We need a robot that vacuums dry station floors on its own and, while it does its rounds, carries an equipment box and a panoramic camera for a 5G security service. Station operators want one machine for both jobs. The kit weighs about 10 kg with its box: a video computer, a terminal and a converter under cover, a flat radio in the open, and an all-round camera with a 1/4-20 UNC foot. The camera must look out from at least 1 m up. The kit has to come off again as a unit.

It works among passengers, so keep it within 850 x 550 mm on the floor, 1.3 m high and 60 kg with the kit. It drives at up to 1 m/s, and must stop within half a metre from that on the level. Stations have 1:12 ramps and door thresholds of 12.7 mm. It must notice a touch and a downward step, have a red stop button, and roll by hand when the power is dead. I want two hours per charge, a cleaned strip of at least 350 mm that gets close to walls, and room for 3 litres of dust. Cleaners change the bag without taking the kit off, but the public must not get at bag, switches or charging. Drips from wet coats and umbrellas must not reach the electronics.

We'll build about 200 a year, at a middle price. We're a small maker of cleaning machines: we can pay for a few small tools but no large ones, and any panel too big for our tumbler has its edges finished by hand.

---

**What the station asks in newtons**

At the 60 kg limit a 1:12 ramp pulls back with 60 x 9.81 x 0.083 = 49 N. Stopping from 1 m/s within 0.5 m needs more than 1 m/s² once the reaction time is counted. The budget is 50 kg with the kit. A first sum of the pieces comes nearer 54 kg, so I use 54 kg (530 N) for stability, and estimate its centre of mass at 60 mm behind the axle and 274 mm up.

Each 160 mm wheel has a 24 V, 80 W motor and a 25:1 planetary gearbox, rated here at 4 N m: 2 x 4 / 0.08 = 100 N, twice the ramp's pull. For thresholds it has a short peak of 11 N m. At 120 rpm the robot runs at 1.0 m/s. A spring brake of 0.14 N m on each motor gives 2 x 0.14 x 25 / 0.08 = 88 N, so it holds on the ramp without power.

Each wheel carries about 209 N, 11.5 mm outside the middle of its outer 6002 bearing. That bends the 15 mm steel axle with 2.4 N m. A sideways push of 100 N, if one wheel takes it all, adds up to 8 N m at the 80 mm radius. Together they make about 31 MPa. The aluminium bearing housing is also the drive's bracket.

**Keeping a tall robot on its wheels**

The casters lift at a braking force of 530 x 60 / 274 = 116 N, about 30% above the brakes' 88 N. For that the 7.8 kg battery lies low, 134 mm behind the axle. Over the axle it would bring the centre of mass 19 mm forward, and the casters would lift at 79 N, before the brakes had done their work. A 1.2 kg steel bar between the casters is ballast. Without it they would lift at 104 N, and brakes 15% above their rating give 101 N. The video computer and terminal stand toward the rear of the box for the same reason.

One caster in the middle would be cheaper than two. But a sideways push at the top of the box, 767 mm up, would then tip the robot at about 97 N. Two casters 216 mm apart raise that to about 114 N. A box 100 mm taller would bring it back to about 100 N, so the lid lies close over the terminal and its leads. Two anti-tip rollers 122 mm ahead of the axle catch a forward rock. They clear the floor by 14 mm, which passes the threshold and the foot of a ramp (122 / 12 = 10 mm).

**A head that floats in front**

A brush between the wheels would leave at least a wheel and the skirt between strip and wall, and the roller could not leave endwise. I put the head ahead of the wheels, partly under the nose, and make it 476 mm wide. Its bristles cover 412 mm and end 32 mm from the head's side.

A rigid head fails at the threshold, since its hood ends 9 mm above the floor. This one hangs on two 3 mm steel arms, and its mouth can drop 10 mm and rise 24 mm. Two springs push up with about 50 N each and leave roughly 14 N on the head's rollers, still to be tested. A nylon runner on each side meets an edge first, on a 23 degree ramp, and leaves the roller about 6 mm to climb. A stainless skid between them lifts the head over edges that both miss.

The brush has a 55 W motor and a 36:15 toothed belt, which give 0.38 N m at up to 1,200 rpm, or about 13 N at the bristle tips. Whether that suits every floor is to be tested.

**Touch, edges and stopping**

The head cover is the bumper. It slides 20 mm on three pins and breaks a light barrier after 2 mm, at about 18 N from two springs. From a creep of 0.15 m/s the robot needs 15 mm to stop, and has 18. A bumper for full speed would need some 0.4 m of travel, so a laser scanner must slow the robot first. Six drop sensors watch for edges nearby, and two laser sensors look at the floor further ahead. All of them act on one safety relay with the stop button.

**The bag leaves by the rear**

A lid over the dust chamber is the simplest access, but the equipment box stands over it. The 3.5 L bag therefore lies in a perforated aluminium drawer that leaves through a 178 x 114 mm window at the rear. The filter follows the same way. A hatch with two keyed cam locks covers the drawer, main switch, charge socket and brake release.

**Carrying the kit through the skin**

Standing the box on the 3 mm ABS shell would put every push into the plastic. Four 25 mm aluminium posts carry a 4 mm deck plate instead, and spacers pass through clearance holes in the shell to four M6 bolts. A 100 N push at the box top shares out at 25 N a post. Over 291 mm that is 7.3 N m, under 3 MPa in the post. The 2 mm shelf under the posts' feet is softer, so the sway of the camera is to be tested. With the box's lid lifted, undoing the four bolts, one supply lead and the tie at its grommet frees the whole kit. The open stand brings the lenses to 1,010 mm.

**Pieces for 200 a year**

- The large covers are vacuum formed from ABS and routed. Injection moulds for them would be large tools. Forming asks for leaning walls and generous corners.
- Hose spigots and filter seat, which are small and have sealing faces, are injection moulded. They get 0.6 to 1 degree of draft on most walls.
- Odd shapes without a tool, such as gutter, runners and bumper carrier, are sintered from PA12. So are brush chamber, end pieces and rear bumper, which would take four more moulds, one of them for a 424 mm piece. They keep their draft, so that they can be moulded if the numbers grow.
- The chassis is laser-cut and bent steel, 2.5 mm for the tray and 2 mm for the shelf, with pressed-in nuts where a spanner cannot reach. The head frame is 3 mm aluminium, to keep the floating mass low.
- Tray, shelf, head frame, box sides and box lid are too large for the tumbler, so their reachable edges are broken 0.3 mm by hand. Deck plate and box floor are about as large as the lid and need the same, which is not in the model yet.

Motors with gearbox and brake, casters, battery, blower, sensors, relay, hose, bag and filter are bought.

**Power, leads and drips**

The pack holds 25.6 V x 30 Ah = 768 Wh. At an assumed mean of 280 W that is 2.7 hours. While the wheel drives peak, at 9.6 A each, the controller halves the blower's current, so that with the brush the motors take 2 x 9.6 + 5 + 5 = 29.2 A of their rail's 30 A. That is close, so the drivers' current limits must be set to hold it. Most of the leads through the shelf have grommets, and those to the head hang in a slack bow. The 38 mm hose is fast at both ends and folds as the head moves. The box lid's leads have loops inside, so that they can be plugged with the lid lifted. A gutter under the top seam and a rubber strip behind the lower seams are to keep drips off the boards.

**Building and servicing it**

The tray takes drives, casters with their ballast, and springs first. The head is built on the bench, pinned on, and then the wheels follow. The equipped shelf, the deck and the dust chamber come next, then battery, filter and bag, then the covers, and the kit last.

For a bag, staff unlock the hatch, undo two thumb nuts and pull the drawer. For a roller, they lift the head cover off its magnets, undo one bolt and draw the roller out to the left. A knob behind the hatch opens both brakes through one Bowden cable.

**Check against the brief**

- Size: met, 733 x 476 x 1,041 mm.
- Camera height: met, lenses at 1,010 mm. The foot takes a 1/4-20 screw.
- Mass: 50 kg budgeted, about 54 kg expected; to be weighed. Wider base, safety-rated scanner and touch strips must fit in the 6 kg that this leaves, and so must whatever drives with a peak of 11 N m weigh above the 1.9 kg counted for each.
- Kit of 10 kg, removable: met.
- Speed: met, 1.0 m/s, while the pack gives 24 V or more; near the end of a charge it may fall short.
- Stop on the level: at 60 kg, with 6 kg added for the rotors and 45 ms of reaction, 0.045 + 1 / (2 x 1.33) = 0.42 m. Met by calculation; to be tested. Only brakes more than 30% above their rating would lift the casters.
- Ramp: met for drive and holding. The robot must go slower there, since gravity takes half the braking.
- Threshold: met by calculation, also from a standstill. A wheel against a 12.7 mm edge needs 209 N x 43 mm = 9.0 N m, or 9.0 x 60 / 54 = 10 N m at the 60 kg limit. Drives that peak at 8 would stand still there; these peak at 11. That is under a tenth to spare, but the edge bears 43 mm ahead of the axle, which shifts weight to the casters and lowers the need to 589 x 222 / 325 / 2 x 0.043 = 8.7 N m. The casters, with 113 N on them, then need about 113 x 28 / 25 = 127 N, and at their peak the drives give 2 x 11 / 0.08 = 275 N. To be tested, together with the tyres' grip on the edge, which must reach 43 / 67 = 0.64.
- Two hours: not shown. They allow 768 / 2 = 384 W. At their ratings blower, brush, kit and logic take 200 + 55 + 75 + 70 = 400 W before the wheels turn, so blower and brush must run well below theirs, or the pack must grow. The mean draw has to be measured. With everything at its rating, about 560 W, it lasts 1.4 hours.
- Strip and dust: met, 412 mm, ending 32 mm from the head's side, and 3.5 L. The touch strips will add at least 15 mm to the 32, so cleaning along a wall is to be tested.
- Bag change with the kit on: met, by the rear.
- Touch: missed at the sides and the tail; only the head cover is a switch, and it slides only backward. Pressure-sensitive strips on the sides of head and skirt and on the rear bumper must stop it too, through the safety relay, and yield while it stops, 15 mm from the creep.
- Steps, stop button and hand rolling: provided; the sensing is to be tested.
- Locked access: met with the kit on. Bag, main switch and charging lie behind the hatch. Only the box holds the upper shell down, so the shell needs screws of its own before the robot may work without the kit. Start and reset are key switches, since anyone could press a button on the shoulder. Anyone can touch the display beside them too, so the computer must take no command from it.
- Drips: to be tested. The keyways of start and reset face up, so these switches must be of a sealed kind. The lead hole in the box lid faces up too, and the camera's lead runs down into it, so its grommet must give way to a sealed gland.
- Price: not costed. Six injection moulds, a mould for the tyres and the forms for the large covers would strain the limit of a few small tools. With brush chamber, end pieces and rear bumper sintered, two small injection moulds are left, beside the tyres' mould and the covers' forms. Those forms are large, and whether the budget allows them is still to be asked of the buyer; the dearer pieces and the stronger drives have to be costed.

The weak spot is stability. A forward push of about 530 x 60 / 767 = 41 N at the box top already rocks the robot onto its anti-tip rollers, and about 114 N from the side tips it. With a camera this high, the base is too narrow for that among passengers. Wheels and casters must stand wider, and head and brush must widen with them to stay close to walls, but the 550 mm leaves at most 37 mm a side, touch strips included, or 530 x 37 / 767 = 26 N more, which gives 140 N at best. How they share that room has to be worked out, the ballast checked again with it, and the whole tested with a person's push. Width does nothing against the forward push: for that, weight must move back, and how far has to be worked out too. The bumper alone protects nobody at full speed; that rests on the scanner and the depth camera. So the scanner must be a safety-rated one, which takes more room and money.

The wider stance, the safety-rated scanner and the touch strips are not in the model that follows. Nor are the weight further back, the shell's own screws, the sealed key switches and gland, and the broken edges of deck plate and box floor. I hold back its release for all of these.

design.py (build123d, millimetres) builds the pieces and their assembly, and ends with product, the parts list, where each made piece names the folder of its shop programs. Its other words: bodies: what moves as one, the first standing still; joins: how the copies of a body hold; joints: a tree, each at 0 in the pose drawn; stops: copies that meet at the end of a range; couples: gears, screws, belts and cables; rolls: how it runs on the floor; springs: their two ends; cables: drawn only; order: each copy with the way it comes from, and how far; show: about six seconds of the product at work; along: threaded on before the wire is fixed; slings: cloth or cord fast to two bodies; carries: the load of its use; yearly: how many are made in a year; spec: the ratings, loads, sizes and flows of such a product; drives: what moves each axis; tools: tool points with their payload; unit: two parts of one bought reducer or screw. Part 1 of 6:

FILE: design.py
"""Station patrol robot: an autonomous vacuum cleaner that carries an equipment box and a panoramic camera.

It faces -x, and the origin lies on the floor between the drive wheels.
"""

import functools
import math

from build123d import *


X, Y, Z = Vector(1, 0, 0), Vector(0, 1, 0), Vector(0, 0, 1)
SIDES = (-1, 1)  # left, right
CUT = Mode.SUBTRACT
UPRIGHT = (Align.CENTER, Align.CENTER, Align.MIN)
CLEAR = {3: 3.4, 4: 4.5, 5: 5.5, 6: 6.6, 10: 11}  # clearance holes by thread
PILOT = {2.2: 1.7, 2.9: 2.3, 3.5: 2.8}  # pilot holes of thread-forming screws
TAPPING_CLEAR, CLOSE_M5 = 3.9, 5.3
CLINCH_HOLE, CLINCH_BODY = {4: 5.4, 5: 6.4}, {4: 7.9, 5: 8.7}  # self-clinching nuts by thread
EDGE = 0.5  # lead-in chamfer
EDGE_BREAK = 0.3  # on the cut edges of sheet that a hand can reach
DRAFT, RIB_DRAFT, SHUT_OFF = 1, 0.6, 3  # on mouldings; the last where the mould's halves shut on each other
COVE_R, THIN_COVE_R, BOSS_ROOT_R = 1.5, 1.3, 0.7  # inside corners of mouldings, at walls of 3 and of 2.5

# Body covers
WALL = 3
SEAM = 2
DECK_Z = 553
DECK_EDGE_R = 14
SHOULDER_SLOPE = 3
NOSE_START = -45
HULL = [  # height, nose, half width, tail, radius of the rear corners
    (0, -289, 231, 338, 151),
    (75, -287, 227, 334, 146),
    (150, -285, 223, 330, 141),
    (225, -284, 219, 326, 135),
    (300, -283, 214, 321, 128),
    (380, -280, 205, 314, 119),
    (460, -268, 191, 304, 107),
    (580, -236, 166, 286, 86),
]
SKIRT_Z, CHIN_Z, WAIST_Z = 24, 206, 378
SKIRT_SEAM_X, SHELL_SEAM_X, SHELL_CORNER_R = -50, -93, 25
SKIRT_CORNER_R, CREASE_Z, CREASE, CREASE_LAG = 25, 260, 0.8, 1.7  # inside, the step lies so much lower
GUTTER_X, GUTTER_DEEP, GUTTER_WALL, STRIP_W, STRIP_T = (-106, -84), 4, 1.5, 18, 1.5  # behind the seams
HATCH_HALF, HATCH_TOP, HATCH_R, HATCH_LAP, HATCH_FRAME_T, CUP_WEB = 134, 528, 16, (6, 11), 3, (18, 14)
HATCH_MAGNETS_AT, LOCK_AT = [(s * 122, z) for s in SIDES for z in (404, 504)], (104, 454)  # y, z
LOCK_D, LOCK_FLATS, LOCK_L, LOCK_PLAY, LOCK_TURN = 19, 16, 16, 0.8, 90  # cam lock for a 19 x 16 double-D hole
CAM_REACH, CAM_W, CAM_T, CAM_SQUARE, CAM_THREAD, KEEPER_X, KEEPER_GAP = 34, 16, 2, 6, 10, (27, 38), 0.2
REED_Z, REED_MAGNET_Z, REED_SIZE, REED_PITCH, REED_PAD_T = 532, 513, (23, 14, 5), 14, 7  # the hatch's switch
BAR_MAGNET = (20, 6, 4)  # lies parallel to the reed, with a pole at each end
SKIRT_SCREWS = [(-25, 206), (134, 206), (134, 71)]  # x, z
NOSE_SCREW = (-75, 216)
CHIN_SCREW_Y = 40
TAIL_SCREW = (50, 206)  # y, z
LABEL_AT, LABEL_SIZE, FILM_T = (59, 134), (120, 114), 0.5
NOSE_SONAR, TAIL_SONAR = (82, 254), (138, 70)  # y, z
SONAR_D, SONAR_BEZEL_D, SONAR_WAY_D = 18, 34, 24
EYE_Z, EYE_PITCH, EYE_D = 295, 22, 16
PANEL_HOLE_D = 22.5  # IEC 60947-5-1 mounting hole
STOP_AT, STOP_HEAD_D, STOP_NECK = (-66, -86), 44, 7  # on the shoulder, from the middle of its rear edge
BUTTONS_AT, BUTTON_D = [(-30, -58), (-26, 104)], 12
DISPLAY_AT, DISPLAY_SIZE, DISPLAY_R = (-72, 0), (40, 84), 5
PANEL_OUTLINE = [(-12, -128, 8), (-12, 128, 8), (-72, 122, 40), (-128, 52, 60), (-128, -52, 60), (-72, -122, 40)]
NOSE_BLOCK_Y, NOSE_BLOCK_TOE, NOSE_BLOCK_JAW = 28, -72, 7
BUMP_X, BUMP_HALF, BUMP_Z, BUMP_R, BUMP_CENTRE_Y, BUMP_ROOT_X = 346, 168, (26, 140), 135, 83, 280
BUMP_SCREWS = [(s * 50, z) for s in SIDES for z in (48, 116)]  # y, z

# Chassis
TRAY_T, TRAY_Z, TRAY_HALF, TRAY_X, TRAY_LIP = 2.5, 30, 145, (-115, 284), 22
FLOOR_Z = TRAY_Z + TRAY_T
BULKHEAD_HALF = 124
SHEET_T, SHELF_Z, SHELF_GAP, SHELF_FLANGE_Z = 2, 228, 7, 196
SHELF_TOP = SHELF_Z + SHEET_T
SHELF_SCREWS = [(x, s * 158) for s in SIDES for x in (-95, 87, 250)]
BOX_X, BOX_BOLT_PITCH = 87, (280, 200)
BOX_BOLTS = [(BOX_X + i * BOX_BOLT_PITCH[0] / 2, s * BOX_BOLT_PITCH[1] / 2) for i in SIDES for s in SIDES]
POST_W, POST_Y, POST_THREAD = 25, 130, 15
POSTS = [(x, math.copysign(POST_Y, y)) for x, y in BOX_BOLTS]
PLATE_Z, PLATE_T, PLATE_X, PLATE_HALF = 521, 4, (-86, 252), 158
PLATE_TOP = PLATE_Z + PLATE_T
SPACER_D, SPACER_NECK_D, SPACER_THREAD = 20, 12, 11
GROMMET_HOLE, GROMMET_NECK = 18, 8
SHELF_GROMMETS = [(-216, -56), (-216, 56), (-18, -50), (-18, 50), (200, -66), (200, 66), (274, -112)]
KIT_LEAD_AT, SHELL_LEAD_D, BOX_PAD_T = (-62, -60), 25, 4
SERVICE_X, SERVICE_W, SERVICE_HALF, SERVICE_FOOT, SERVICE_TOP, SERVICE_PITCH = 274, 48, 66, 90, 356, 42  # behind the hatch
SERVICE_SCREWS = [(SERVICE_X + i * 12, s * 80) for s in SIDES for i in SIDES]
TAIL_BLOCK_Z, BOWDEN_SLOT = 300, ((197, 226), 8)

# Wheels
WHEEL_D, WHEEL_W, TRACK, HUB_D = 160, 40, 380, 130
AXLE_Z = WHEEL_D / 2
HUB_WEB, HUB_RIM, HUB_HOLE_D, HUB_HOLE_PCD = 16, 5, 24, 80
# Wheel drives, as distances from the centre plane
RATIO = 25
AXLE_D, AXLE_COLLAR_D, KEY_W, KEY_L, KEY_DEPTH, HUB_KEYWAY = 15, 19, 5, 14, 3, 2.3  # key to DIN 6885 A
B6002, B608 = (15, 20.4, 32, 9), (8, 12.5, 22, 7)  # bore, inner ring, outside, width
BEARING_PRESS, BEARING_BOND = 0.015, 0.04  # a pressed seat is so much smaller than its ring, a bonded one so much larger
MOTOR_D = 60
ENCODER_Y, BRAKE_Y, MOTOR_Y, GEARBOX_Y, GEARBOX_FACE = 6, 19, 41, 96, 141
GEARBOX_SPIGOT, GEARBOX_PCD = 36, 50
HOUSING_PILOT_D, HOUSING_FLANGE_D, HOUSING_FLANGE_T, HOUSING_NOSE_D, HOUSING_PCD, HOUSING_END = 62, 96, 6, 42, 82, 192
BEARING_Y = (146, 174)
CIRCLIP_Y, CIRCLIP_T, CIRCLIP_GROOVE = BEARING_Y[1] + B6002[3], 1.2, (33.7, 1.3)  # DIN 472, 32
SEAL_D, SEAL_OUTSIDE, SEAL_W, HUB_WASHER_T, LOCK_WASHER_T = 20, 35, 5, 2, 1.8
HUB_Y = (TRACK - WHEEL_W) / 2
HUB_SEAT, HUB_FACE = HUB_Y + WHEEL_W - HUB_WEB, HUB_Y + WHEEL_W
AXLE_Y = (120, HUB_FACE - 0.5)
KEYS_Y = (130, 201.5)
# One Bowden cable draws the hand-release levers of both brakes together, and its knob locks by a quarter turn.
YOKE_AT, YOKE_T, YOKE_END, RELEASE_ARM, RELEASE_ANGLE = (-18, 6), 8, -29, 60, 6  # in the brake: across and along its axis
RELEASE_STROKE = round(2 * RELEASE_ARM * math.sin(math.radians(RELEASE_ANGLE)), 1)

# Casters, anti-tip rollers and battery
CASTER_X, CASTER_Y, CASTER_TRAIL, CASTER_D, CASTER_H = 257, 108, 25, 75, 100
CASTER_BAY, CASTER_SWEEP_D = (193, 85), 140  # x, z
CASTER_STEM = 20
BRIDGE_T, BRIDGE_W, BRIDGE_TOP, BRIDGE_SCREW_Z, TONGUE_X, TONGUE_W = 5, 54, 137, 125, 300, 36
BRIDGE_SCREWS = [(CASTER_X + i * 14, BRIDGE_SCREW_Z) for i in SIDES]  # x, z
BALLAST_SIZE, BALLAST_SCREW_Y, BALLAST_THREAD = (50, 155, 20), 40, 10  # 1.2 kg, so that hard braking does not lift the casters
ROLLER_D, ROLLER_W, TIP_X, TIP_GAP = 30, 10, -122, 14  # they clear a 12.7 threshold and the foot of a 1:12 ramp
TIP_Z = TIP_GAP + ROLLER_D / 2
CHEEK_SCREWS = [(-105, 50), (-85, 50)]  # x, z
BATTERY_X, BATTERY_SIZE, SILL_Z = SKIRT_SCREWS[2][0], (100, 276, 150), 40  # it slides out sideways, behind the wheel
BATTERY_Z = SILL_Z + SHEET_T
BATTERY_TOP = BATTERY_Z + BATTERY_SIZE[2]
BATTERY_POLE, POLE_SINK, BATTERY_PORT_Y = (66, 168), 6, 30  # y, z
BAY_W, BAY_TOP = BATTERY_SIZE[0] + 2 * SHEET_T + 2, BATTERY_TOP + 4
DOOR_W, HOOK_W, HOOK_REACH, STAY_Z, STAY_W = 142, 80, 26, 86, 40
DOOR_SCREWS = [(BATTERY_X + i * 62, 133) for i in SIDES]  # x, z
PAD_SIZE, PAD_T = (80, 60), 10  # squeezed to 7

# Head suspension
PIVOT = (-60, 60)  # x, z
BRUSH_REACH, HEAD_TRAVEL = 180, (-10, 24)
HEAD_RANGE = [round(math.degrees(math.asin(h / BRUSH_REACH)), 1) for h in HEAD_TRAVEL]
PIN_D, PIN_PLAY, PIN_L, PIN_HEAD_D, PIN_HEAD_T, PIN_FLATS = 10, 0.1, 10.5, 16, 3, 13
BUSH_D, BUSH_L, BUSH_PRESS, BUSH_FLANGE_D, BUSH_FLANGE_T = 14, 9.8, 0.08, 20, 4
ARM_T, ARM_Y, ARM_TAB_Z, ARM_FOOT_Y = 3, 138, 96, 168
ARM_SCREWS = [(156, 52), (156, 72)]  # y, z
STOP_RADIUS, BUFFER_D = 58, 18
SPRING_AT, SPRING_D, SPRING_WIRE, SPRING_COILS, SPRING_FREE = (-99, 114), 20, 2, 8, 72
SEAT_T, SEAT_STUB_D = 2, 6
SPRING_L = ARM_TAB_Z - ARM_T - FLOOR_Z - 2 * SEAT_T

# Head cover and end pieces
HEAD_NOSE_X, HEAD_NOSE_R, HEAD_REAR_X, HEAD_HALF, HEAD_CORNER_R = -387, 1360, -234, 238, 38
HEAD_Z, HEAD_TOP, HEAD_EDGE_R, HEAD_DRAFT = 20, 122, 11, 3
CROWN_H, CROWN_X, CROWN_HALF = 26, (-328, -245), 215
NOTCH_X, NOTCH_HALF, NOTCH_R = -276, (44, 92), 24
CAP_X, CAP_Y, CAP_TOP, CAP_STEP, CAP_WALL = (-213, -147), (46, 213), (131, 139), (-190, 86), 2.5
CAP_SCREWS, CAP_INSERT, CAP_BOSS_D, INSERT_GRIP = [(-178, 100), (-178, 194)], (5, 8), 10, 0.08

# Head frame
HEAD_FRAME_HALF, HEAD_FRAME_X, HEAD_FRAME_TOP, HEAD_FRAME_LOW, HEAD_FRAME_T = 215, (-340, -160), 88, 8, 3
# Inside of the head
HEAD_FLANGE_Z, HEAD_TOE_Z, HEAD_GROMMET_AT = 56, 21, (-284, 48)
BRUSH_D, BRUSH_L, BRUSH_CORE_D, BRISTLE_PRESS, BRUSH_FLOAT, BRUSH_RECESS_D = 60, 420, 40, 1, 1.5, 33
BRUSH = (PIVOT[0] - BRUSH_REACH, BRUSH_D / 2 - BRISTLE_PRESS)
HOOD_R, HOOD_FLARE_L, ROLLER_WAY_R, MOUTH_Z = 34, 3, 31, 9
HEAD_FRAME_IN, CHAMBER_TOP = HEAD_FRAME_HALF - HEAD_FRAME_T, HEAD_FRAME_TOP - HEAD_FRAME_T
CHAMBER_HALF = HEAD_FRAME_IN - 0.2
# Four screws hold the hood. Two more, on pedestals beside the trough, draw it onto its gasket and take the drag of the lip
PEDESTAL_X, PEDESTAL_Y, PEDESTAL_W, PEDESTAL_R, PEDESTAL_WALL = -174, 42, 18, 5, 2
CHAMBER_SCREWS = [(BRUSH[0] - 4, s * y) for s in SIDES for y in (84, 190)] + [(PEDESTAL_X, s * PEDESTAL_Y) for s in SIDES]
TROUGH_HALF, TROUGH_REACH, TROUGH_SEAL_T = 66, 30, 3
LIP_T, LIP_H, LIP_HOLE, LIP_SET = 1.5, 22, 2.6, 1.5
LIP_SCREWS = [(y, 15) for y in (-184, -92, 0, 92, 184)]
FLAP_T, FLAP_Z, GATE_W, GATE_PITCH, GATE_COUNT = 1, (1.5, 28), 24, 66, 6
FLAP_SCREWS = [(y, 23) for y, _ in LIP_SCREWS]
SKID_HALF, SKID_L, SKID_ANGLE = 194, 32, 20
HEAD_ROLLER_X = -297  # ahead of the mouth, so that they meet a step first
# A runner under each toe of the frame takes any edge that passes under the bumper, and leaves the roller only the last 6.5 to climb.
RUNNER_X, RUNNER_Z, RUNNER_T, RUNNER_SCREWS = (-341, -279), 2, 3, [(-310, 15.5), (-285, 15)]  # x, z
HOSE_X, HOSE_BORE, HOSE_D, HOSE_BEND_R, HOSE_GRIP, CUFF_LAP = -168, 38, 44, 85, 22, 12
BELT_PITCH, BELT_W, BELT_T, PULLEY_TEETH, PULLEY_Y = 3, 6, 1.5, (36, 15), 218.5  # HTD 225-3M
BELT_CENTRES, BELT_RISE, MOTOR_SLIDE = 73.6, 20, (-2, 6.5)  # slid back, the belt passes over the small flange
BRUSH_MOTOR = (BRUSH[0] - BELT_CENTRES * math.cos(math.radians(BELT_RISE)), BRUSH[1] + BELT_CENTRES * math.sin(math.radians(BELT_RISE)))
BRUSH_MOTOR_D, BRUSH_MOTOR_L, BRUSH_MOTOR_PITCH = 42, 68, 31
CARTRIDGE_D, CARTRIDGE_FLANGE_D, CARTRIDGE_FLANGE_T, CARTRIDGE_PCD, CARTRIDGE_Y = 27, 42, 3, 35, 201
STUB_BEARING_Y, STUB_Y, DOG_D, DOG_FLATS, DOG_L, DOG_POINT = (203, 210), (183, 227), 12, 8, 16, 3.5
SUNK_D = 6.8  # countersink for ISO 10642 M3
STUB_CLIP_Y, STUB_FLAT = STUB_BEARING_Y[1] + B608[3], 3.3
STUB_CLIP_T, STUB_CLIP_GROOVE = 0.8, (7.6, 0.9)  # DIN 471, 8; spread over the shaft, it needs a bore of 14.7
IDLE_BEARING_Y, END_CAP_T, END_CAP_BOLT = 201, 4, (BRUSH[0], 73)
FELT_T = 5
GUARD_R, GUARD_WALL, GUARD_FACE, GUARD_EAR_T = (20, 12), 1.3, 228.2, 5  # inside, round the two pulleys
GUARD_SCREWS = [(BRUSH[0] + 34, 42), (BRUSH[0] - 5, 66)]  # x, z
# The bumper slides on the frame's top. It trips after 2 and has 18 left; from its creep the robot stops in 15.
BUMPER_TRAVEL, SWITCH_TRIP, BUMPER_ROCK = 20, 2, 3.2
GUIDE_X, GUIDE_Y, KING_PIN_X = -246, 150, -288
GUIDES = [(GUIDE_X, s * GUIDE_Y) for s in SIDES] + [(KING_PIN_X, 0)]
SLIDE_W, SLIDE_T, GUIDE_WASHER, RIB_T = 28, 8, (20, 10.5, 2), 10
BUTTRESS_Y, BUTTRESS_T, BUTTRESS_Z, DOVETAIL = 100, 22, 30, (10, 7, 11)  # length, neck, head
RETURN_Z, RETURN_D, RETURN_WIRE, RETURN_COILS, RETURN_L, RETURN_FREE = 68, 11.5, 0.9, 8, 34, 45
CARRIER_X, CARRIER_Z, CARRIER_WALL = (-344, -320), (HEAD_FRAME_TOP + 0.2, 104), 2.5
RESTS, REST_D, REST_H = [(-262, s * 195) for s in SIDES], 14, 30
PEG_X, PEG_Y, PEG_D, PEG_L, MAGNET_Y, MAGNET = sum(CARRIER_X) / 2, GUIDE_Y, 10, 12, 132, (12, 4)
SWITCH_X, SWITCH_Y = -290, 100
HEAD_UNITS = [(-187, s * 146) for s in SIDES]  # plug block, brush driver
HEAD_UNIT_SIZE = (52, 34, 20)

# Drop sensors: one outside each wheel's track and one in the middle, at the front and at the rear
# Each one's range is taught on a level floor, and ends 30 below it
SENSOR_PITCH, SENSOR_T, SENSOR_PLUG = 20, 12, (9, 11)
SIDE_SENSOR_AT, NOSE_SENSOR_Z, CORNER_SENSOR_AT = (-317, 30), 63, (210, 198)  # x, z; z; x, y
# Two edge sensors look over the head at the floor 850 ahead of the axle, outside each wheel's track
EDGE_SENSOR_AT, EDGE_SENSOR_SIZE, EDGE_DIP, EDGE_TOE = (-218, 92, 208), (32, 20), 18, 12
EDGE_BRACKET_H, EDGE_BRACKET_FOOT, EDGE_FOOT_SCREWS = 30, 14, [(i * 9, 7) for i in SIDES]

# Dust system
TUB_SIZE, TUB_Z, TUB_WALL, TUB_DRAFT, TUB_CORNER_R, TUB_RIM = (224, 260), 339, 4, 3, 24, (256, 306)
RIM_TOP = PLATE_TOP + TUB_WALL
GASKET_T, DUST_LID_T = 3, 6
DUST_SCREWS = [(BOX_X + i * 60, s * 143) for i in SIDES for s in SIDES]
BAG_WAY, BAG_WAY_R, BAG_WAY_Z, BAG_DOOR_SIZE, BAG_DOOR_R, BAG_DOOR_T, STUD_Y = (178, 114), 8, 455, (212, 130), 24, 3, 98
# The bag lies in a perforated drawer, which has the bag door for its front and passes the way with 2 to spare on each side.
DRAWER_X, DRAWER_T, DRAWER_GAP, DRAWER_BACK_TOP = -12, 1.5, 2, 480
DRAWER_HALF, DRAWER_Z = BAG_WAY[0] / 2 - DRAWER_GAP, [BAG_WAY_Z + i * (BAG_WAY[1] / 2 - DRAWER_GAP) for i in SIDES]
VENT_D, VENT_PITCH, VENT_COUNT = 18, 26, (7, 6, 3)  # along, across, up
HANDLE_PITCH, HANDLE_D, HANDLE_H, HANDLE_THREAD = 96, 10, 32, 10
COLLAR_SIZE, COLLAR_T, COLLAR_NECK_D, COLLAR_PLAY = (76, 64), 2, 54, 0.4  # the bag's card
HOLDER_T, HOLDER_BAR, HOLDER_LIP = 5, 8, 5
HOLDER_SCREWS = [(s * (COLLAR_SIZE[0] + HOLDER_BAR) / 2, i * 22) for s in SIDES for i in SIDES]
BAG_L, BAG_R = 199, 8  # full, it holds 3.5 L
DRAWER_RAIL_L, DRAWER_RAIL_Y, DRAWER_RAIL_T, DRAWER_LEG_D = 176, 77, 4, 11
DRAWER_LEGS = [(i * 70, DRAWER_HALF) for i in SIDES]
BAG_SWITCH_AT = (60, -88)  # on the front wall, from the inlet
DOOR_SEAL_T, STUD_NUT_H = 5, 3.2  # the studs' nuts stop the squeeze
INLET_Z, INLET_FLANGE_D, INLET_FLANGE_T, INLET_BOSS_H, INLET_PCD, INLET_REACH = 462, 66, 3, 11, 56, 24
O_RING, O_RING_GROOVE = (44, 1.5), (48.2, 43.8, 1.15, 0.3)  # bore, cord; outside, inside, depth, corner radius
SPIGOT_D, SPIGOT_HOLE_D, INLET_BORE, HOSE_SEAT = 40, 43, 35.4, INLET_BOSS_H + 2
HOSE_Z = HEAD_FRAME_TOP + HOSE_SEAT + HOSE_GRIP
OUTLET_D, OUTLET_PCD = 14, 36
FILTER_W, FILTER_H, FILTER_SEAT_H, FILTER_SCREW_PITCH = 150, 26, 12, 120
FILTER_GRIP, SEAT_SEAL_T, SEAT_LIFT = 0.8, 3, 2  # the filter's foam rim is 3 thick; the seat's rim stands so high on its gasket
MOUNT_H, MOUNT_PCD, BLOWER_D, BLOWER_H, EXHAUST_D = 15, 118, 100, 86, 70
BLOWER_Z = SHELF_TOP + MOUNT_H
BLOWER_SEAL_T = 12  # squeezed by a third

# Electronics
BOARD_T, STANDOFF_L, BOARD_MARGIN = 1.6, 10, 5
BOARD_Z = SHELF_Z + STANDOFF_L
POWER_BOARD, MOTION_BOARD = ((20, -140), (116, 84)), ((-140, -92), (110, 96))  # centre, size
EAR, EAR_T = 6, 2  # fixing ears of the bought units
SHELF_UNITS = {  # centre, case size
    "left driver": ((22, 124), (88, 58, 30)),
    "right driver": ((152, 124), (88, 58, 30)),
    "computer": ((-138, 96), (96, 96, 44)),
    "relay": ((152, -124), (84, 46, 58)),
    "contactor": ((262, -36), (44, 42, 44)),
    "fuse": ((262, 36), (44, 26, 14)),
    "charge guard": ((262, 4), (44, 24, 16)),
    "logic converter": ((150, -184), (64, 36, 22)),
    "resistor": ((220, -91), (28, 20, 15)),
}
SECOND_CONTACTOR_AT = (198, -14)  # it stands across
UNIT_SOCKETS = {"left driver": 5, "right driver": 5, "computer": 7, "relay": 16, "contactor": 4, "fuse": 3, "charge guard": 2,
    "logic converter": 2, "resistor": 2, "plug block": 8, "brush driver": 4, "video": 4, "converter": 3, "terminal": 4}
SOCKET_ROW = 8  # further sockets stand in a second row
# Two turn lamps and a sounder hang from the shelf into the open gap over the head; the lamps light head and floor.
WARNERS_AT, WARNER_DEPTH = {"left lamp": (-135, -168), "right lamp": (-135, 168), "sounder": (-56, 184)}, 24
POWER_OUTLETS, OUTLET_PITCH = ["logic feed", "kit", "left driver", "right driver", "brush", "blower"], 13
LOGIC_PLUGS = ["logic return", "scanner", "motion", "computer", "relay"]
POWER_PLUGS = {  # x, y on the board
    "battery": (-26, 26), "contactor": (-4.5, 26), **{name: (OUTLET_PITCH * k - 24, -28) for k, name in enumerate(POWER_OUTLETS)},
    **{name: (-44, 11 * k - 28) for k, name in enumerate(LOGIC_PLUGS)},
}
MOTION_PLUGS = {  # x, y on the board, ways
    "head sensors": (-30, 40, 7), "brush": (-10, 40, 3), "blower": (4, 40, 3), "computer": (18, 40, 3), "start key": (32, 40, 2),
    "sonar 1": (-44, -22, 3), "sonar 2": (-44, -8, 3), "tail sensors": (-41, 14, 7),
    "left driver": (43, 24, 5), "right driver": (43, 12, 5), "left brake": (46, -4, 2), "right brake": (46, -18, 2),
    "supply": (-4, -41.5, 2), "charge interlock": (-30, -40, 2), "relay": (28, -40, 5), "bag switch": (-17, -40, 2),
    "left lamp": (-46, 3, 2), "right lamp": (-46, 25, 2), "sounder": (32, 31, 2),
}
SCANNER_X, SCANNER_PITCH = -220, 40
EYE_BRACKET_X, EYE_BRACKET_HALF = -250, 34
EYE_FOOT_SCREWS = [(-262, s * 24) for s in SIDES]

# Equipment box
BOX_SIZE, BOX_Z, BOX_TOP, BOX_T, BOX_BEND_R, BOX_RETURN = (340, 256), 556, 767, 1.2, 2.5, 22
BOX_WALL_H = BOX_TOP - BOX_Z - SHEET_T
LOUVRE, LOUVRE_PITCH, LOUVRE_COUNT, LOUVRE_TOP = (78, 10, 4), (98, 19), (3, 5), 690
RAIL_SCREWS = [(i * 94, z) for i in SIDES for z in (741, 720)]
LID_SCREWS = [(i * 148, s * 111) for i in SIDES for s in SIDES]
BLANK_AT, BLANK_D = (146, 584), 12
LID_LEAD_AT = (100, -30)
RADIO_AT, RADIO_SIZE = (-60, -2), (122, 156, 20)
# Inside of the box
BOX_FLANGE_H, RAIL_SIZE = 19, (320, 24, 55)
BOX_FLOOR_Z = BOX_Z + SHEET_T
RACK_X, RACK_W, RACK_HALF, RACK_H, RACK_FOOT = 45, 170, 88, 110, 112  # far back, where its weight keeps the casters down
RACK_SCREWS = [(RACK_X + i * 55, s * 102) for i in SIDES for s in SIDES]
BOX_UNITS = {"video": ((RACK_X, 0), (180, 140, 60)), "converter": ((-112, 40), (64, 44, 28)), "terminal": ((RACK_X, 0), (130, 110, 45))}

# Stand and camera
STAND_X, STAND_W, LEG_PITCH, LEG_D, LEG_WALL, LEG_H = 159, 104, (80, 100), 10, 2, 53
LEG_THREAD, FRAME_THREAD = 11, 10
FRAME_T, FRAME_H, FRAME_BAR, STAND_PLATE_T = 10, 102, 17, 4
FRAME_Z = BOX_TOP + LEG_H
CAMERA_Z = FRAME_Z + FRAME_H + STAND_PLATE_T
LEGS = [(STAND_X + i * LEG_PITCH[0] / 2, s * LEG_PITCH[1] / 2) for s in SIDES for i in SIDES]
CAMERA_ROWS = [(0, 82, 22), (8, 90, 26), (50, 94, 28), (85, 98, 30), (104, 92, 32), (115, 68, 28)]  # height, width, corner radius
LENS_Z, LENS_REACH, LENS_D = 84, 64, 46
CAMERA_LEAD_AT = (30, -22)
TRIPOD_D, TRIPOD_PITCH = 6.35, 1.27  # 1/4-20 UNC


# ---- Modelling helpers

def at(point, way=Z, across=None):
    """A place whose z runs along way."""
    return Plane(point, x_dir=across, z_dir=way).location


def level(points, z):
    return [(x, y, z) for x, y in points]


def circle_of(count, pcd, z=0, start=45, centre=(0, 0)):
    turns = [math.radians(start + 360 * k / count) for k in range(count)]
    return [(centre[0] + pcd / 2 * math.cos(a), centre[1] + pcd / 2 * math.sin(a), z) for a in turns]


def about(centre, size):
    return centre - size / 2, centre + size / 2


def outline(points, plane=Plane.XY):
    """A closed sketch through (u, v) or (u, v, corner radius)."""
    with BuildSketch(plane) as sketch:
        with BuildLine():
            Polyline([p[:2] for p in points], close=True)
        make_face()
        for u, v, r in (p for p in points if len(p) == 3 and p[2]):
            fillet(sketch.vertices().sort_by_distance((u, v, 0))[0], r)
    return sketch.sketch


def rectangle(us, vs, r=0, plane=Plane.XY):
    return outline([(us[0], vs[0], r), (us[1], vs[0], r), (us[1], vs[1], r), (us[0], vs[1], r)], plane)


def strip(points, t, plane, r=None):
    """Section of a bent sheet: the points run along one face, and the metal lies to their left."""
    r, path = r or t, [Vector(p) for p in points]
    left = [Z.cross(b - a).normalized() for a, b in zip(path, path[1:])]
    near, far = [(path[0], 0)], [(path[0] + left[0] * t, 0)]
    for corner, before, after in zip(path[1:], left, left[1:]):
        inward = before.cross(after).Z > 0
        near.append((corner, r + t if inward else r))
        far.append((corner + (before + after) * (t / (1 + before.dot(after))), r if inward else r + t))
    ring = near + [(path[-1], 0), (path[-1] + left[-1] * t, 0)] + far[::-1]
    return outline([(p.X, p.Y, radius) for p, radius in ring], plane)


def side_view(y):
    """The sketch plane (x, z) at y."""
    return Plane.XZ.offset(-y)


def block(xs, ys, zs, mode=Mode.ADD, r=0):
    extrude(rectangle(xs, ys, r, Plane.XY.offset(zs[0])), amount=zs[1] - zs[0], dir=Z, mode=mode)


def drafted(sketch, high, draft=DRAFT, way=Z, mode=Mode.ADD):
    """Rises from the sketch and narrows by the draft; a negative draft widens."""
    extrude(sketch, amount=high, dir=way, taper=draft, mode=mode)


def posts(points, way, d, length, mode=Mode.ADD):
    """Moulded bosses or core pins of this diameter at the start, narrowing along way."""
    with Locations(*[at(p, way) for p in points]):
        Cone(d / 2, d / 2 - length * math.tan(math.radians(RIB_DRAFT)), length, align=UPRIGHT, mode=mode)


def corners_of(part, inside=True):
    """The edges at which two faces meet sharply: the inside corners, or else the outside ones."""
    beside, found = {}, ShapeList()
    for face in part.faces():
        for edge in face.edges():
            beside.setdefault(edge, []).append(face)
    for edge, faces in beside.items():
        a, b = (face.normal_at(edge @ 0.5) for face in (faces[0], faces[-1]))
        if a.get_angle(b) > 30 and part.is_inside(edge @ 0.5 + (a - b).normalized() * 0.05) == inside:
            found.append(edge)
    return found


def break_edges(sheet, t):
    """Chamfers the outline of a sheet on both its faces."""
    chamfer([edge for edge in corners_of(sheet, inside=False) if abs(edge.length - t) > 0.01], EDGE_BREAK)


def rods(points, way, d, length, mode=Mode.ADD):
    with Locations(*[at(p, way) for p in points]):
        Cylinder(d / 2, length, align=UPRIGHT, mode=mode)


def holes(points, way, d, depth):
    rods(points, way, d, depth, CUT)


def pierce(places, d, reach=6):
    """Holes through a wall, along the z of each place."""
    with Locations(*places):
        Cylinder(d / 2, 2 * reach, mode=CUT)


def turn(outside, inside=(), mode=Mode.ADD):
    """Revolves a profile of (diameter, z) about z; both lists rise, and without a bore it is solid."""
    inside = list(inside) or [(0, outside[0][1]), (0, outside[-1][1])]
    revolve(outline([(d / 2, z) for d, z in list(outside) + inside[::-1]], Plane.XZ), Axis.Z, mode=mode)


def shaft(*steps, edge=EDGE):
    """An outer profile from (diameter, from, to) steps, with both ends chamfered."""
    points = [(d, z) for d, *span in steps for z in span]
    (d0, z0), (d1, z1) = points[0], points[-1]
    return [(d0 - 2 * edge, z0), (d0, z0 + edge), *points[1:-1], (d1, z1 - edge), (d1 - 2 * edge, z1)]


def bore(*steps, edge=EDGE):
    """An inner profile from (diameter, from, to) steps, with both mouths chamfered."""
    points = [(d, z) for d, *span in steps for z in span]
    (d0, z0), (d1, z1) = points[0], points[-1]
    return [(d0 + 2 * edge, z0), (d0, z0 + edge), *points[1:-1], (d1, z1 - edge), (d1 + 2 * edge, z1)]


def tube(d, inner, z0, z1, mode=Mode.ADD):
    turn([(d, z0), (d, z1)], [(inner, z0), (inner, z1)], mode)


def hexagon(flats, z0, z1, mode=Mode.ADD):
    extrude(outline([p[:2] for p in circle_of(6, flats / math.cos(math.pi / 6), start=0)], Plane.XY.offset(z0)), amount=z1 - z0, dir=Z,
        mode=mode)


def blind(points, way, d, depth):
    """Tapped blind holes: the thread, then the core hole three pitches deeper with its drill point."""
    core, run = tap_drill(d), depth + 3 * THREAD_PITCH[d]
    holes(points, way, d, depth)
    holes(points, way, core, run)
    with Locations(*[at(Vector(p) + way * run, way) for p in points]):
        Cone(core / 2, 0, 0.3 * core, align=UPRIGHT, mode=CUT)


THREAD_PITCH = {3: 0.5, 4: 0.7, 5: 0.8, 6: 1, 10: 1.5}


def tap_drill(d):
    return round(d - THREAD_PITCH[d], 1)


# ---- Skin

SHOULDER = Plane((SHELL_SEAM_X, 0, DECK_Z), x_dir=X.rotate(Axis.Y, -SHOULDER_SLOPE), z_dir=Z.rotate(Axis.Y, -SHOULDER_SLOPE))


def plan(z, nose, half, tail, r):
    with BuildSketch(Plane.XY.offset(z)) as sketch:
        with BuildLine():
            EllipticalCenterArc((NOSE_START, 0), NOSE_START - nose, half, start_angle=90, arc_size=180)
            FilletPolyline((NOSE_START, -half), (tail, -half), (tail, half), (NOSE_START, half), radius=r)
        make_face()
    return sketch.sketch


@functools.cache
def flanks(inset=0, crease=0):
    """The body, lofted through its rows, this far under the outer skin; a crease sinks it further, and runs out at the waist."""
    sections = []
    for k, (z, nose, half, tail, r) in enumerate(HULL):
        below, above = HULL[max(k - 1, 0)], HULL[min(k + 1, len(HULL) - 1)]
        depth = inset + crease * (WAIST_Z - z) / (WAIST_Z - CREASE_Z)
        front, side, rear = (depth * math.hypot(1, (above[i] - below[i]) / (above[0] - below[0])) for i in (1, 2, 3))
        sections.append(plan(z, nose + front, half - side, tail - rear, r - side))
    with BuildPart() as body:
        loft(sections)
    return body.part


def skirt_body(inset=0):
    """The flanks, which step in at the crease."""
    step = Plane.XY.offset(CREASE_Z - CREASE_LAG * inset / WALL)
    with BuildPart() as upper:
        add(flanks(inset, CREASE))
        split(bisect_by=step, keep=Keep.TOP)
    with BuildPart() as body:
        add(flanks(inset))
        split(bisect_by=step, keep=Keep.BOTTOM)
        add(upper.part)
    return body.part


@functools.cache
def hull(inset=0, sloping=False):
    """The body closed by its level deck, or by the sloping shoulder."""
    top = (SHOULDER if sloping else Plane.XY.offset(DECK_Z)).offset(-inset)
    with BuildPart() as body:
        add(flanks(inset))
        split(bisect_by=top, keep=Keep.BOTTOM)
        fillet(body.faces().sort_by(Axis.Z)[-1].edges(), DECK_EDGE_R - inset)
    return body.part


def on_skin(start, way, body=None):
    """Where a line from start leaves the skin, with z along the outward normal and x level."""
    point, normal = (body or flanks()).find_intersection_points(Axis(start, way))[0]
    if (point - Vector(start)).dot(way) < 0:
        point, normal = (body or flanks()).find_intersection_points(Axis(start, way))[-1]
    return at(point, normal, Z.cross(normal))


def on_side(x, z, s):
    return on_skin((x, s, z), Y * s)


def on_nose(y, z):
    return on_skin((-100, y, z), -X)


def on_tail(y, z, body=None):
    return on_skin((300, y, z), X, body)


def sunk(place, depth):
    return place * Pos(0, 0, -depth)


def shell_opening(grow):
    """Side view of what the upper shell covers."""
    return rectangle((SHELL_SEAM_X - grow, 500), (WAIST_Z - grow, 700), SHELL_CORNER_R + grow, side_view(0))


def hatch_opening(grow):
    """Rear view of the hatch, which is open to the waist."""
    return rectangle(about(0, 2 * (HATCH_HALF + grow)), (CREASE_Z, HATCH_TOP + grow), HATCH_R + grow, Plane.YZ.offset(PLATE_X[1]))


@functools.cache
def bump_body(inset=0):
    """The rear bumper before the skirt is cut out of it."""
    x, half, r, wide = BUMP_X - inset, BUMP_HALF - inset, BUMP_R - inset, BUMP_CENTRE_Y + BUMP_R - inset
    with BuildPart() as body:
        extrude(outline([(150, -wide), (x, -wide, r), (x, wide, r), (150, wide)]), amount=200, dir=Z)
        drafted(rectangle((-half, half), (BUMP_Z[0] + inset, BUMP_Z[1] - inset), plane=Plane.YZ.offset(BUMP_ROOT_X)), 90, way=X,
            mode=Mode.INTERSECT)
        fillet(body.edges().filter_by(lambda e: e.center().X > BUMP_ROOT_X + 1 and abs(e.center().Y) > half - 2 and e.length > 100),
            12 - inset)
        fillet(body.faces().sort_by(Axis.Z)[-1].edges().filter_by(lambda e: e.center().X > BUMP_ROOT_X + 1), 8 - inset)
    return body.part


SKIRT_FIXINGS = [on_side(x, z, s) for s in SIDES for x, z in SKIRT_SCREWS] + [on_tail(s * TAIL_SCREW[0], TAIL_SCREW[1]) for s in SIDES]
NOSE_FIXINGS = [on_side(*NOSE_SCREW, s) for s in SIDES] + [on_nose(s * CHIN_SCREW_Y, NOSE_SCREW[1]) for s in SIDES]
TAB_GAPS = [0.05] * len(SKIRT_FIXINGS) + [0.1, 0.1, 0.2, 0.2]  # between a cover and the flat tab under each of its screws
BUMP_FIXINGS = [at(on_tail(y, z).position, X) for y, z in BUMP_SCREWS]
NOSE_SONARS = [on_nose(s * NOSE_SONAR[0], NOSE_SONAR[1]) for s in SIDES]
TAIL_SONARS = [on_tail(s * TAIL_SONAR[0], TAIL_SONAR[1], bump_body()) for s in SIDES]
SONAR_WAYS = [on_skin(p.position, -Plane(p).z_dir) for p in TAIL_SONARS]
HATCH_MAGNETS = [sunk(on_tail(y, z), WALL + 0.2 + MAGNET[1]) for y, z in HATCH_MAGNETS_AT]
REED_MAGNET = sunk(on_tail(0, REED_MAGNET_Z), WALL + 0.05 + BAR_MAGNET[2])
LOCKS = [on_tail(s * LOCK_AT[0], LOCK_AT[1]) * Rot(0, 0, 180 * (s < 0)) for s in SIDES]  # x runs along the shut cam
REED = sunk(on_tail(0, REED_Z), WALL + REED_PAD_T) * Rot(180, 0, 0)
REED_SCREWS = [REED * Pos(s * REED_PITCH / 2, 0, REED_SIZE[2]) for s in SIDES]
MAIN_SWITCH, CHARGE_SOCKET, RELEASE_PULL = SERVICE_FITTINGS = [Pos(SERVICE_X, k * SERVICE_PITCH, SERVICE_TOP) for k in (-1, 0, 1)]
EYES = [at((on_nose(k * EYE_PITCH, EYE_Z).position), -X) for k in (-1, 0, 1)]
STOP_PLACE = SHOULDER.location * Pos(*STOP_AT)
BUTTON_PLACES = [SHOULDER.location * Pos(*p) for p in BUTTONS_AT]
DISPLAY_PLACE = SHOULDER.location * Pos(*DISPLAY_AT)


def make_front_cover():
    with BuildPart() as cover:
        add(hull(0, True))
        add(hull(WALL, True), mode=CUT)
        block((-400, SKIRT_SEAM_X - SEAM / 2), (-300, 300), (CHIN_Z, 600), Mode.INTERSECT)
        extrude(shell_opening(SEAM / 2), amount=300, both=True, mode=CUT)
        block(about(DISPLAY_PLACE.position.X, DISPLAY_SIZE[0]), about(DISPLAY_AT[1], DISPLAY_SIZE[1]), (DECK_Z - 20, DECK_Z), CUT,
            DISPLAY_R)
        pierce([STOP_PLACE], PANEL_HOLE_D)
        pierce(BUTTON_PLACES, BUTTON_D + 0.2)
        pierce(NOSE_SONARS, SONAR_D + 0.5)
        pierce(EYES, EYE_D)
        pierce(NOSE_FIXINGS, CLEAR[4])
    return cover.part


def make_upper_shell():
    with BuildPart() as shell:
        add(hull())
        add(hull(WALL), mode=CUT)
        extrude(shell_opening(-SEAM / 2), amount=300, both=True, mode=Mode.INTERSECT)
        extrude(hatch_opening(SEAM / 2), amount=100, dir=X, mode=CUT)
        holes(level(BOX_BOLTS, DECK_Z), -Z, SPACER_NECK_D + 0.5, 2 * WALL)
        holes(level([KIT_LEAD_AT], DECK_Z), -Z, SHELL_LEAD_D, 2 * WALL)
    return shell.part


def double_d(grow, plane=Plane.XY):
    """The section of a cam lock's barrel, so much larger across."""
    with BuildSketch(plane) as sketch:
        Circle((LOCK_D + grow) / 2)
        Rectangle(LOCK_FLATS + grow, 2 * LOCK_D, mode=Mode.INTERSECT)
    return sketch.sketch


def make_hatch():
    """Two cam locks shut it over bag, filter, main switch, charge socket and brake release; unlocked, it hangs on its magnets"""
    with BuildPart() as hatch:
        add(flanks())
        extrude(hatch_opening(-SEAM / 2), amount=100, dir=X, mode=Mode.INTERSECT)
        split(bisect_by=Plane.XY.offset(WAIST_Z + SEAM / 2), keep=Keep.TOP)
        add(flanks(WALL), mode=CUT)
        for lock in LOCKS:
            extrude(double_d(LOCK_PLAY, Plane(at(sunk(lock, WALL / 2).position, X, Y))), amount=2 * WALL, both=True, mode=CUT)
    return hatch.part


def make_hatch_frame():
    """Bonded inside the upper shell: the hatch lies on its ledge, its magnets nest in the cups, and its cams turn behind the keepers"""
    face, half = KEEPER_GAP - LOCK_L, CAM_W / 2
    ramp = [(half, face), (half + 4, face + 2), (half + 4, -WALL)]
    with BuildPart() as keepers:
        with Locations(*[sunk(p, MAGNET[1] + 1.5) * Pos(math.copysign(CUP_WEB[0] / 2, p.position.Y), 0) for p in HATCH_MAGNETS]):
            Box(*CUP_WEB, 2 * MAGNET[1], align=UPRIGHT)  # a web ties each cup to the frame
        for lock in LOCKS:
            extrude(outline(ramp + [(-y, z) for y, z in ramp[::-1]], Plane(lock * at(X * KEEPER_X[0], X, Y))), amount=KEEPER_X[1] - KEEPER_X[0],
                dir=Plane(lock).x_dir)
        add(flanks(WALL + 1), mode=Mode.INTERSECT)
    with BuildPart() as frame:
        add(flanks(WALL + 0.1))
        extrude(hatch_opening(HATCH_LAP[1]), amount=100, dir=X, mode=Mode.INTERSECT)
        split(bisect_by=Plane.XY.offset(WAIST_Z + STRIP_W / 2 + 2), keep=Keep.TOP)
        add(flanks(WALL + 0.1 + HATCH_FRAME_T), mode=CUT)
        extrude(hatch_opening(-HATCH_LAP[0]), amount=100, dir=X, mode=CUT)
        with Locations(*[sunk(p, MAGNET[1] + 2) for p in HATCH_MAGNETS]):
            Cylinder(MAGNET[0] / 2 + 3.5, 2 * MAGNET[1] + 1.5, align=UPRIGHT)
        add(keepers.part)
        with Locations(*[sunk(p, MAGNET[1]) for p in HATCH_MAGNETS]):
            Cylinder(MAGNET[0] / 2 + 0.1, MAGNET[1], align=UPRIGHT, mode=CUT)
        with Locations(*HATCH_MAGNETS):
            Cone(MAGNET[0] / 2 + 0.3, MAGNET[0] / 2 + 2, MAGNET[1] + 1, align=UPRIGHT, mode=CUT)
        with Locations(sunk(REED, REED_PAD_T - 1)):
            Box(REED_SIZE[0], REED_SIZE[1] - 2, REED_PAD_T - 1, align=UPRIGHT)
        pierce([sunk(p, REED_SIZE[2]) for p in REED_SCREWS], PILOT[2.2], REED_PAD_T - 1.5)
    return frame.part


def make_lock_barrel():
    with BuildPart() as barrel:
        extrude(double_d(0), amount=LOCK_L, dir=-Z)
        turn([(23, 0), (23, 1.5), (19, 3)])
        turn([(11.1, -LOCK_L), (11.1, -4.1), (14.1, -4.1), (14.1, 3)], mode=CUT)
    return barrel.part


def make_lock_plug():
    with BuildPart() as plug:
        turn([(11, -LOCK_L - 0.1), (11, -4), (14, -4), (14, 3)])
        block(about(0, CAM_SQUARE), about(0, CAM_SQUARE), (-LOCK_L - CAM_T, -LOCK_L))
        block(about(0, 1.6), about(0, 7), (-6, 3), CUT)  # keyway
        holes([(0, 0, -LOCK_L - CAM_T)], Z, 4, CAM_THREAD)
    return plug.part


def make_lock_cam():
    with BuildPart() as cam:
        block((-CAM_W / 2, CAM_REACH), about(0, CAM_W), (0, CAM_T), r=5)
        block(about(0, CAM_SQUARE + 0.1), about(0, CAM_SQUARE + 0.1), (0, CAM_T), CUT)
    return cam.part


def make_hatch_switch():
    long, wide, high = REED_SIZE
    with BuildPart() as switch:
        block(about(0, long), about(0, wide), (0, high), r=1)
        holes([(s * REED_PITCH / 2, 0, 0) for s in SIDES], Z, LIP_HOLE, high)
        block((-long / 2 - 6, -long / 2), (-3, 3), (0.5, high - 0.5))  # keyed plug
    return switch.part


def over_hull(xs, inset):
    """What lies outside the front cover's skin, this far in, between two places along x."""
    with BuildPart() as slab:
        block(xs, (-300, 300), (WAIST_Z, 600))
        add(hull(inset, True), mode=CUT)
    return slab.part


def make_gutter():
    """Bonded inside the front cover, it lies under the seam to the upper shell and drains down the flanks"""
    channel = (SHELL_SEAM_X - 2 * SEAM, GUTTER_X[1] - GUTTER_WALL)
    with BuildPart() as gutter:
        block(GUTTER_X, (-300, 300), (WAIST_Z + 5, 600))
        add(hull(WALL + GUTTER_DEEP + GUTTER_WALL, True), mode=CUT)
        add(over_hull(channel, WALL + GUTTER_DEEP), mode=CUT)
        add(over_hull((SHELL_SEAM_X, 0), WALL + 1.5), mode=CUT)
        add(hull(WALL + 0.1, True), mode=Mode.INTERSECT)
    return gutter.part


def make_seam_strip():
    """Stuck inside the skirt's edges, it laps behind front cover, upper shell and hatch"""
    (x0, x1), (z0, z1), low, front = about(SKIRT_SEAM_X, STRIP_W), about(WAIST_Z, STRIP_W), CREASE_Z + 2, GUTTER_X[1] + 4
    with BuildPart() as lap:
        add(flanks(WALL + 0.1, CREASE))
        extrude(outline([(x0, low), (x1, low), (x1, z0), (400, z0), (400, z1), (front, z1), (front, z0), (x0, z0)], side_view(0)),
            amount=300, both=True, mode=Mode.INTERSECT)
        add(flanks(WALL + 0.1 + STRIP_T, CREASE), mode=CUT)
    return lap.part

def make_skirt():
    front, top = SKIRT_SEAM_X + SEAM / 2, WAIST_Z - SEAM / 2
    with BuildPart() as skirt:
        add(skirt_body())
        extrude(outline([(front, SKIRT_Z, SKIRT_CORNER_R), (400, SKIRT_Z), (400, top), (front, top)], side_view(0)), amount=300, both=True,
            mode=Mode.INTERSECT)
        add(skirt_body(WALL), mode=CUT)
        pierce(SKIRT_FIXINGS, CLEAR[4])
        pierce(BUMP_FIXINGS, CLEAR[3])
        pierce(SONAR_WAYS, SONAR_WAY_D)
    return skirt.part


def make_rear_bumper(drilled=True):
    with BuildPart() as bumper:
        add(bump_body())
        add(bump_body(WALL), mode=CUT)
        posts([(BUMP_X - 1, y, z) for y, z in BUMP_SCREWS], -X, 6.8, 20)  # screw bosses
        posts([(BUMP_X - WALL - 20, y, z) for y, z in BUMP_SCREWS], X, PILOT[2.9] + 0.3, 20, CUT)
        add(flanks(-0.1), mode=CUT)
        if drilled:
            pierce(TAIL_SONARS, SONAR_D + 0.5)
    return bumper.part


def make_side_label():
    with BuildPart() as label:
        block(about(0, LABEL_SIZE[0]), about(0, LABEL_SIZE[1]), (0, FILM_T), r=3)
    return label.part


def make_shoulder_panel():
    with BuildPart() as panel:
        extrude(outline(PANEL_OUTLINE), amount=FILM_T, dir=Z)
        block(about(DISPLAY_AT[0], DISPLAY_SIZE[0]), about(DISPLAY_AT[1], DISPLAY_SIZE[1]), (0, FILM_T), CUT, DISPLAY_R)
        holes(level([STOP_AT], 0), Z, PANEL_HOLE_D, FILM_T)
        holes(level(BUTTONS_AT, 0), Z, BUTTON_D + 0.2, FILM_T)
    return panel.part


def make_nose_block():
    """Bonded under the shoulder; its fork slides onto the edge of the deck plate"""
    front, rear, toe, throat = GUTTER_X[0] - 29, GUTTER_X[0] - 2, NOSE_BLOCK_TOE, PLATE_X[0] - 1
    under, high, low = PLATE_Z - 0.6, PLATE_TOP + NOSE_BLOCK_JAW, PLATE_Z - NOSE_BLOCK_JAW
    fork = [(toe, low), (toe, under - 1.5), (toe - 3, under), (throat, under), (throat, PLATE_TOP), (toe - 3, PLATE_TOP),
        (toe, PLATE_TOP + 1.5), (toe, high)]
    with BuildPart() as part:
        extrude(outline(fork + [(rear, high, 3), (rear, DECK_Z), (front, DECK_Z), (front, DECK_Z - 10), (rear, low)], side_view(0)),
            amount=9, both=True)
        split(bisect_by=SHOULDER.offset(-WALL - 0.05), keep=Keep.BOTTOM)
    return part.part


def crown(x, y):
    """Height of the head cover's top, which swells toward the scanner's notch."""
    rise = min(max((x - CROWN_X[0]) / (CROWN_X[1] - CROWN_X[0]), 0), 1)
    return HEAD_TOP + CROWN_H * rise**2 * (3 - 2 * rise) * math.cos(min(abs(y) / CROWN_HALF, 1) * math.pi / 2) ** 2


def head_plan(z, inset):
    inset += (z - HEAD_Z) * math.tan(math.radians(HEAD_DRAFT))
    half, rear = HEAD_HALF - inset, HEAD_REAR_X + 40 - inset
    corner = HEAD_NOSE_X + HEAD_NOSE_R - math.sqrt((HEAD_NOSE_R - inset) ** 2 - half**2)
    with BuildSketch(Plane.XY.offset(z)) as sketch:
        with BuildLine():
            ThreePointArc((corner, -half), (HEAD_NOSE_X + inset, 0), (corner, half))
            Polyline((corner, half), (rear, half), (rear, -half), (corner, -half))
        make_face()
        fillet(sketch.vertices().group_by(Axis.X)[0], HEAD_CORNER_R - inset)
    return sketch.sketch


def crown_section(y, inset):
    xs = range(HEAD_NOSE_X - 13, HEAD_REAR_X + 55, 12)
    lean = [math.hypot(1, crown(x + 0.5, y) - crown(x - 0.5, y), crown(x, y + 0.5) - crown(x, y - 0.5)) for x in xs]
    top = [(x, crown(x, y) - inset * k) for x, k in zip(xs, lean)]
    with BuildSketch(side_view(y)) as sketch:
        with BuildLine():
            add(Edge.make_spline([Vector(p) for p in top], parameters=list(xs)))
            Polyline(top[-1], (xs[-1], -20), (xs[0], -20), top[0])
        make_face()
    return sketch.sketch


@functools.cache
def head_body(inset=0):
    with BuildPart() as body:
        loft([crown_section(y, inset) for y in range(-252, 253, 36)])
        loft([head_plan(0, inset), head_plan(HEAD_TOP + 2 * CROWN_H, inset)], mode=Mode.INTERSECT)
        fillet(body.faces().sort_by(Axis.Z)[-1].edges(), HEAD_EDGE_R - inset)
    return body.part


NOTCH = [(HEAD_REAR_X + 10, -NOTCH_HALF[1]), (NOTCH_X, -NOTCH_HALF[0], NOTCH_R), (NOTCH_X, NOTCH_HALF[0], NOTCH_R),
    (HEAD_REAR_X + 10, NOTCH_HALF[1])]


def make_head_cover():
    with BuildPart() as cover:
        add(head_body())
        block((-400, HEAD_REAR_X), (-300, 300), (HEAD_Z, 200), Mode.INTERSECT)
        add(head_body(WALL), mode=CUT)
        extrude(outline(NOTCH), amount=200, dir=Z, mode=CUT)
    return cover.part


def make_head_block():
    """Bonded under the head cover's top, with a peg and a magnet, so that the cover lifts off by hand"""
    inward, high = MAGNET_Y - PEG_Y, HEAD_TOP - WALL - CARRIER_Z[1] - 0.1
    with BuildPart() as part:
        block(about(0, 22), (inward - 12, 10), (high - 3, high), r=3)
        rods([(0, 0, 0), (0, inward, 0)], Z, MAGNET[0] + 4, high)
        block(about(0, 3), (inward, 0), (0, high))
        turn([(PEG_D - 3, -PEG_L), (PEG_D, 3 - PEG_L), (PEG_D, 0)])
        holes([(0, inward, 0)], Z, MAGNET[0] + 0.2, MAGNET[1])
    return part.part


@functools.cache
def cap_body(s, inset):
    (x0, x1), ys = (CAP_X[0] + inset, CAP_X[1] - inset), (CAP_Y[0] - 2, 125, 175, CAP_Y[1] + 2)
    tops = (CAP_TOP[1], CAP_TOP[1] - 1, CAP_TOP[0] + 3.5, CAP_TOP[0])
    with BuildPart() as body:
        loft([rectangle((x0 - 2, x1 + 2), (0, z - inset), plane=side_view(s * y)) for y, z in zip(ys, tops)])
        drafted(rectangle((x0, x1), sorted(s * y for y in (CAP_Y[0] + inset, CAP_Y[1] - inset)), plane=Plane.XY.offset(HEAD_FRAME_TOP)), 60,
            mode=Mode.INTERSECT)
        fillet(body.faces().sort_by(Axis.Z)[-1].edges().filter_by(lambda e: abs(e.center().Y) > CAP_Y[0] + 6), 6 - inset)
    return body.part


def cap_room(s):
    """The hollow of an end piece, with its corners rounded"""
    xs, ys = (CAP_X[0] + CAP_WALL, CAP_X[1] - CAP_WALL), sorted((0, s * (CAP_Y[1] - CAP_WALL)))
    with BuildPart() as room:
        add(cap_body(s, CAP_WALL))
        fillet([e for e in corners_of(room.part, inside=False) if e.center().Z > HEAD_FRAME_TOP + 1 and s * e.center().Y < CAP_STEP[1]],
            THIN_COVE_R)
        drafted(rectangle(xs, ys, THIN_COVE_R, Plane.XY.offset(HEAD_FRAME_TOP)), 60, mode=Mode.INTERSECT)
    return room.part


def cap_step(s):
    """The corner that is left open for the leads."""
    with BuildPart() as step:
        drafted(rectangle((CAP_X[0] - 9, CAP_STEP[0]), sorted((0, s * CAP_STEP[1])), plane=Plane.XY.offset(HEAD_FRAME_TOP)), 60, -3)
    return step.part


def make_end_piece(s):
    """Covers the brush driver on the right, and the head's plugs on the left."""
    roof = [cap_body(s, 0).find_intersection_points(Axis((x, s * y, 200), -Z))[0][0].Z for x, y in CAP_SCREWS]
    with BuildPart() as cap:
        add(cap_body(s, 0))
        add(cap_room(s), mode=CUT)
        for (x, y), z in zip(CAP_SCREWS, roof):  # screw bosses
            posts([(x, s * y, z - 1)], -Z, CAP_BOSS_D, z - 1 - HEAD_FRAME_TOP)
        fillet(corners_of(cap.part).filter_by(lambda e: e.is_closed), BOSS_ROOT_R)
        for (x, y), z in zip(CAP_SCREWS, roof):
            holes([(x, s * y, HEAD_FRAME_TOP)], Z, CAP_INSERT[0] - INSERT_GRIP, CAP_INSERT[1] + 1.5)  # as the insert melts it
            posts([(x, s * y, HEAD_FRAME_TOP)], Z, CAP_INSERT[0] - INSERT_GRIP, z - WALL - HEAD_FRAME_TOP, CUT)
        add(cap_step(s), mode=CUT)
    return cap.part


def make_left_end_piece():
    return make_end_piece(-1)


def make_right_end_piece():
    return make_end_piece(1)
